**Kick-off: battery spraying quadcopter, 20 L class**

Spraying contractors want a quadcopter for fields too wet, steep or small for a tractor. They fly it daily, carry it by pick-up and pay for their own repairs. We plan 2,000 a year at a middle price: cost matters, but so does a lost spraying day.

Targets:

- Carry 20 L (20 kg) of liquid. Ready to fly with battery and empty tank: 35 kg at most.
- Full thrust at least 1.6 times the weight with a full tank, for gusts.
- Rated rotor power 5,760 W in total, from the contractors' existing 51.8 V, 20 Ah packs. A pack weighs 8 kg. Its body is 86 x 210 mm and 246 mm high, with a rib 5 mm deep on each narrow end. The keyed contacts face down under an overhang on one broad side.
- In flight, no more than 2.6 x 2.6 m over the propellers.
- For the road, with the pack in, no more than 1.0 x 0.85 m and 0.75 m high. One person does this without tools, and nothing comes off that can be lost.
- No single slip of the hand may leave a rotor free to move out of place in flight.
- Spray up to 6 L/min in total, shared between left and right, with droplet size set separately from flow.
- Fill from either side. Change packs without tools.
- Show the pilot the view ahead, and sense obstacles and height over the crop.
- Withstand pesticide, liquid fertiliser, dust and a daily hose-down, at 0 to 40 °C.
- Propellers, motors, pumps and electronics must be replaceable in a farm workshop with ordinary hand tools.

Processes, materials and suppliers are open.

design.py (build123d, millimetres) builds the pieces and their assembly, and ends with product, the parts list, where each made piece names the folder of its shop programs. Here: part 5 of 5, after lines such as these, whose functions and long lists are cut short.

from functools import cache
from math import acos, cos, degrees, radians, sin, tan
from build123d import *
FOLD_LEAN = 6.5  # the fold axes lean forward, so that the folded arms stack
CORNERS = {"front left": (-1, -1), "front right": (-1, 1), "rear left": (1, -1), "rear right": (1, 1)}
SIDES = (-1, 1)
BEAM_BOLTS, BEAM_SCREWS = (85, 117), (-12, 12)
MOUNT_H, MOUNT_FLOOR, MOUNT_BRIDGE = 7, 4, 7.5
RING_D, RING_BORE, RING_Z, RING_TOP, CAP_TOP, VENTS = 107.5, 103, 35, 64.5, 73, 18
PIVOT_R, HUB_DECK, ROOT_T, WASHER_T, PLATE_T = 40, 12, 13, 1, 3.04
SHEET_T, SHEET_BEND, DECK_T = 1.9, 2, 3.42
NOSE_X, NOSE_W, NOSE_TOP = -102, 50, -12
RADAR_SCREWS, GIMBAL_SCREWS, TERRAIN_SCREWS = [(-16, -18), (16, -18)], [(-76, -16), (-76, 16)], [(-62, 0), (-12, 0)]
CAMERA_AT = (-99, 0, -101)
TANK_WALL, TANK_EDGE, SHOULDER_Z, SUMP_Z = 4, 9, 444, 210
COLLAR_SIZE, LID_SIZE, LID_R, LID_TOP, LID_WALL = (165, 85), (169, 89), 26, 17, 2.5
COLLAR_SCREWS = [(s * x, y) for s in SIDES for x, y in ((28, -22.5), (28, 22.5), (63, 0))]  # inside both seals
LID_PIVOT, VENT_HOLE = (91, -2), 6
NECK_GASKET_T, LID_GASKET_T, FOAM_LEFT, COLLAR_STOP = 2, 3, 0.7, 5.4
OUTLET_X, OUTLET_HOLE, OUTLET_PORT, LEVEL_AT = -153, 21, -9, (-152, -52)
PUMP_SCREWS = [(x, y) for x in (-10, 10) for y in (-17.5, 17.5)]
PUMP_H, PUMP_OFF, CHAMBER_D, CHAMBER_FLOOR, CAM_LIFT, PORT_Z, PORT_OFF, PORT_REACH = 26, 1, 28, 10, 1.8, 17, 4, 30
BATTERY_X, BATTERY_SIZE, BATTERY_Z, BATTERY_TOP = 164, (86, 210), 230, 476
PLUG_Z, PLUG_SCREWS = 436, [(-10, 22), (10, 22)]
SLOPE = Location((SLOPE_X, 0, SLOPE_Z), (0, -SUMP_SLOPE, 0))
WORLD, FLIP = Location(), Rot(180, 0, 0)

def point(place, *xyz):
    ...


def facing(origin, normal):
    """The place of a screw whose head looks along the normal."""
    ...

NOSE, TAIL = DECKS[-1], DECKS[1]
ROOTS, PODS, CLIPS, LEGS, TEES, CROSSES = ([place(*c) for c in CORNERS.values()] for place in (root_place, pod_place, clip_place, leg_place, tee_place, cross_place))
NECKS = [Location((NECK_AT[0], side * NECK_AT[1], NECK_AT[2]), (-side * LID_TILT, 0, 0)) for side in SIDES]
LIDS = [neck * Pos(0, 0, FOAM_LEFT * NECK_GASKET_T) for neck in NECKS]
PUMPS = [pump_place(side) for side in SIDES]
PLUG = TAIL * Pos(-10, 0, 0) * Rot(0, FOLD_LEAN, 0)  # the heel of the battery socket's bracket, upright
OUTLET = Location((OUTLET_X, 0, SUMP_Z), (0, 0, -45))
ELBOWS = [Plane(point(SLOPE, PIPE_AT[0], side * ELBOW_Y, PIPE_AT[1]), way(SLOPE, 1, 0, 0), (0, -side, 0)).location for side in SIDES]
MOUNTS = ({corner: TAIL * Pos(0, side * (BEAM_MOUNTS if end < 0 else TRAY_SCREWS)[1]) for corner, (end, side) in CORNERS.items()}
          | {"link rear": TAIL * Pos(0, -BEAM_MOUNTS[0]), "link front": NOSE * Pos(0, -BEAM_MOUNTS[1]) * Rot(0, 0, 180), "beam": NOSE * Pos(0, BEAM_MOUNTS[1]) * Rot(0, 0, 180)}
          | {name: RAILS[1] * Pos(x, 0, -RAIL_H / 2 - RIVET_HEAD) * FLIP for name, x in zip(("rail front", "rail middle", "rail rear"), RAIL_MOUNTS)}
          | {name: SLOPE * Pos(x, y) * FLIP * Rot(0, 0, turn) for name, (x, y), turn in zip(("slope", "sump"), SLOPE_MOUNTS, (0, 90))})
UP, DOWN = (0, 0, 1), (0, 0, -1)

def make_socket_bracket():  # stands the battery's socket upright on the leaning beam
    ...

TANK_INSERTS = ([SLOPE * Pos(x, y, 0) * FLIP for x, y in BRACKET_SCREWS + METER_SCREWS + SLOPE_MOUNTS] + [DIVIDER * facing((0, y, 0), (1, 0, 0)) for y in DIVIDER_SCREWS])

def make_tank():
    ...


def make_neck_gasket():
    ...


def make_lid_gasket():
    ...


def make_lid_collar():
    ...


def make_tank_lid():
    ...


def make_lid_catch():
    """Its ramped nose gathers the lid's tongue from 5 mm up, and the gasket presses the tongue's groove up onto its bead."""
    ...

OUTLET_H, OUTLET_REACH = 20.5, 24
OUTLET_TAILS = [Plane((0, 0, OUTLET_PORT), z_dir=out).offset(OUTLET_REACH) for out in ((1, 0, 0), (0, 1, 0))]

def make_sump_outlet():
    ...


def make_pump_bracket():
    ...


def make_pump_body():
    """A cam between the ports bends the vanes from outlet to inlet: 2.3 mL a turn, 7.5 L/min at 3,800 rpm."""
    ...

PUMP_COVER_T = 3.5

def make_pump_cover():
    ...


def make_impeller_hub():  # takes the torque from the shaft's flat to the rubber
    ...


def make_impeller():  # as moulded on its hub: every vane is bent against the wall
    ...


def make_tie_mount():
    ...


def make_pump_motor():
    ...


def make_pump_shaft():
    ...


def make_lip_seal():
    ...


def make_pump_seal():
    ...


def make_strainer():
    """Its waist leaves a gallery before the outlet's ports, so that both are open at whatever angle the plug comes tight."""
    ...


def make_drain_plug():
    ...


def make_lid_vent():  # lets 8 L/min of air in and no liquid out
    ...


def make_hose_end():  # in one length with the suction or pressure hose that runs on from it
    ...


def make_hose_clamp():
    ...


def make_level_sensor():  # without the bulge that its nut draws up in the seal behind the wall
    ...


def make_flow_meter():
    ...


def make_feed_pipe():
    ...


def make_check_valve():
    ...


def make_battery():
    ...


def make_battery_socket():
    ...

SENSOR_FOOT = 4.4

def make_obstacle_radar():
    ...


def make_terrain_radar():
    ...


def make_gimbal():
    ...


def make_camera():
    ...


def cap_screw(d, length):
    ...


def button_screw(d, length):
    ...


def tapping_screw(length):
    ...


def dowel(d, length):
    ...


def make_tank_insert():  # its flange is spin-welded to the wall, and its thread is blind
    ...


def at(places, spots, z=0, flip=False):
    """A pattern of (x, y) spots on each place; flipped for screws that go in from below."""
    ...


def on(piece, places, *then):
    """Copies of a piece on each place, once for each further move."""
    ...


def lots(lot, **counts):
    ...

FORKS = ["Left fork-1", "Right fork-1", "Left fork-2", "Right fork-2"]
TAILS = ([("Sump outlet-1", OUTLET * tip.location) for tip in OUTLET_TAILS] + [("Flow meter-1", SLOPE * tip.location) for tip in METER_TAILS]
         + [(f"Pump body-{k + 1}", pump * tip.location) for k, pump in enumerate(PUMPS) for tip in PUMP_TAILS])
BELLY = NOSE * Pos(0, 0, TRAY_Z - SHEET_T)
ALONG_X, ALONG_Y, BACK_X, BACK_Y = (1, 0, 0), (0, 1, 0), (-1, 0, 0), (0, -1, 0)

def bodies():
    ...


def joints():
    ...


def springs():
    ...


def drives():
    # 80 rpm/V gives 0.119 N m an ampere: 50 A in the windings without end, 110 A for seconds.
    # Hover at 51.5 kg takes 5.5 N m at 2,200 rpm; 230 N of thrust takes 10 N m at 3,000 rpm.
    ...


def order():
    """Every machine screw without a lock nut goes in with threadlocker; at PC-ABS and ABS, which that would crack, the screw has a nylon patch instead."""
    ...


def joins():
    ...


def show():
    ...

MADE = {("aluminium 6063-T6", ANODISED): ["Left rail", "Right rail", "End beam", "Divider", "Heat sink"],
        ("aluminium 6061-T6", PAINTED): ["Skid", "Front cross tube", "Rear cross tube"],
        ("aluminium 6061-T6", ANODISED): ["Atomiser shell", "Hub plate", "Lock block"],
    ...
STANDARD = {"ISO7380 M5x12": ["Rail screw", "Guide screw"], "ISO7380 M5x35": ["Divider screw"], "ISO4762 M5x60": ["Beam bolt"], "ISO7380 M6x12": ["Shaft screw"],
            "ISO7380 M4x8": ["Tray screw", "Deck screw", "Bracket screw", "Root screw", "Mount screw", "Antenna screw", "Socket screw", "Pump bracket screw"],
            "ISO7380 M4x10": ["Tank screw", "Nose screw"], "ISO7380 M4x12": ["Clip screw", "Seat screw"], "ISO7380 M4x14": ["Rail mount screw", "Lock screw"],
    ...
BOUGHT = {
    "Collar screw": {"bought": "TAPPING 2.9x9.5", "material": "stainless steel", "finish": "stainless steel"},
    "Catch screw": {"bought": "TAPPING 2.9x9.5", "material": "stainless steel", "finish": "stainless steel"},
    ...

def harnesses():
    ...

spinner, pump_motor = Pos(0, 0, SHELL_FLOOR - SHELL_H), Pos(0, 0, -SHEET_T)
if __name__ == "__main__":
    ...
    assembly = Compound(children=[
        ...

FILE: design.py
        NOSE * make_obstacle_radar(),  # Obstacle radar-1
        *on(button_screw(3, 8), [NOSE * facing((NOSE_X - SHEET_T - SENSOR_FOOT, y, z), BACK_X) for y, z in RADAR_SCREWS]),  # Radar screw
        BELLY * make_terrain_radar(),  # Terrain radar-1
        NOSE * make_gimbal(),  # Gimbal-1
        NOSE * Location(CAMERA_AT, (0, FOLD_LEAN, 0)) * make_camera(),  # Camera-1
        *on(button_screw(3, 8), at([BELLY], GIMBAL_SCREWS + TERRAIN_SCREWS, -SENSOR_FOOT, True)),  # Sensor screw
        TAIL * Pos(-10, 0, 0) * make_socket_bracket(),  # Socket bracket-1
        *on(button_screw(4, 8), at([TAIL], [(0, y) for y in BEAM_SCREWS], SHEET_T)),  # Bracket screw
        PLUG * make_battery_socket(),  # Battery socket-1
        *on(button_screw(4, 8), [PLUG * facing((SHEET_T, y, z), ALONG_X) for y, z in PLUG_SCREWS]),  # Socket screw
        Pos(BATTERY_X, 0, 0) * make_battery(),  # Battery-1
        WORLD * make_tank(),  # Tank-1
        *on(make_tank_insert(), TANK_INSERTS),  # Tank insert
        *on(button_screw(4, 10), TANK_INSERTS[8:] + TANK_INSERTS[6:8], Pos(0, 0, 4)),  # Tank screw
        *on(make_tie_mount(), MOUNTS.values()),  # Tie mount
        *on(button_screw(4, 8), list(MOUNTS.values())[:7], Pos(0, 0, MOUNT_FLOOR)),  # Mount screw
        *on(button_screw(4, 14), list(MOUNTS.values())[7:10], Pos(0, 0, MOUNT_FLOOR)),  # Rail mount screw
        *on(make_neck_gasket(), NECKS),  # Neck gasket
        *on(make_lid_collar(), LIDS),  # Lid collar
        *on(tapping_screw(9.5), at(LIDS, COLLAR_SCREWS, LID_WALL)),  # Collar screw
        *on(make_tank_lid(), LIDS),  # Tank lid
        *on(make_lid_gasket(), LIDS, Pos(0, 0, LID_TOP - LID_WALL - LID_GASKET_T)),  # Lid gasket
        *on(make_lid_vent(), LIDS, Pos(0, 0, LID_TOP)),  # Lid vent
        *on(make_lid_catch(), LIDS, Location((LID_PIVOT[0], 0, LID_PIVOT[1]), (90, 0, 0))),  # Lid catch
        *on(dowel(3, 26), LIDS, *(Location((end * LID_PIVOT[0], 13, LID_PIVOT[1]), (90, 0, 0)) for end in SIDES)),  # Lid pin
        OUTLET * make_sump_outlet(),  # Sump outlet-1
        OUTLET * make_strainer(),  # Strainer-1
        OUTLET * FLIP * Pos(0, 0, OUTLET_H) * make_drain_plug(),  # Drain plug-1
        Pos(*LEVEL_AT, SUMP_Z) * make_level_sensor(),  # Level sensor-1
        SLOPE * make_pump_bracket(),  # Pump bracket-1
        *on(button_screw(4, 8), TANK_INSERTS[:6], Pos(0, 0, SHEET_T)),  # Pump bracket screw
        *on(make_pump_motor(), PUMPS, pump_motor),  # Pump motor
        *on(make_pump_shaft(), PUMPS, pump_motor),  # Pump shaft
        *on(make_pump_body(), PUMPS),  # Pump body
        *on(make_lip_seal(), PUMPS),  # Lip seal
        *on(make_impeller(), PUMPS, Pos(0, 0, CHAMBER_FLOOR + 0.1)),  # Impeller
        *on(make_impeller_hub(), PUMPS, Pos(0, 0, CHAMBER_FLOOR + 0.1)),  # Impeller hub
        *on(make_pump_cover(), PUMPS, Pos(0, 0, PUMP_H)),  # Pump cover
        *on(make_pump_seal(), PUMPS, Pos(0, -PUMP_OFF, PUMP_H + 0.575)),  # Pump seal
        *on(cap_screw(3, 35), at(PUMPS, PUMP_SCREWS, PUMP_H + PUMP_COVER_T)),  # Pump screw
        SLOPE * make_flow_meter(),  # Flow meter-1
        *on(make_hose_end(), [place for _, place in TAILS]),  # Hose end
        *on(make_hose_clamp(), [place for _, place in TAILS]),  # Hose clamp
        *on(make_feed_pipe(), ELBOWS),  # Feed pipe
        *on(make_check_valve(), ELBOWS),  # Check valve
    ])

    product = {
        "name": "Agricultural spraying quadcopter, 20 L",
        "yearly": 2000,
        "pieces": {name: {"folder": name.lower().replace(" ", "_"), "material": material, "finish": finish} for (material, finish), names in MADE.items() for name in names}
        | {name: {"bought": standard} for standard, names in STANDARD.items() for name in names} | BOUGHT,
        "bodies": bodies(), "joins": joins(), "joints": joints(), "springs": springs(), "drives": drives(),
        "stops": [{"joint": f"{corner} fold", "at": 0, "between": [f"Arm root-{k + 1}", FORKS[k]]} for k, corner in enumerate(CORNERS)],
        "bends": [lots(k, Clip_pad=1, Arm_tube=1) for k in range(4)],
        "tools": [{"on": "Tank-1", "at": [-40, 0, 420], "payload_kg": 20}],
        "carries": [{"on": ["Tank-1"], "newtons": 200}],
        "balances": True,
        "harnesses": harnesses(), "order": order(), "show": show(),
        "spec": {"grams": 31500, "volts": 51.8, "watts": 5760,  # 23.5 kg and the 8 kg battery, with the tank empty
                 "loads": [{"on": "Propeller hub-1", "newtons": 230, "way": UP, "at": point(PODS[0], 0, 0, CAP_TOP + HUB_DECK)}],
                 "flows": [{"of": "water", "bar": 0.04, "in": point(OUTLET, 0, 0, 1), "out": point(OUTLET * tip.location, 0, 0, -2), "bore": 5} for tip in OUTLET_TAILS]},
    }
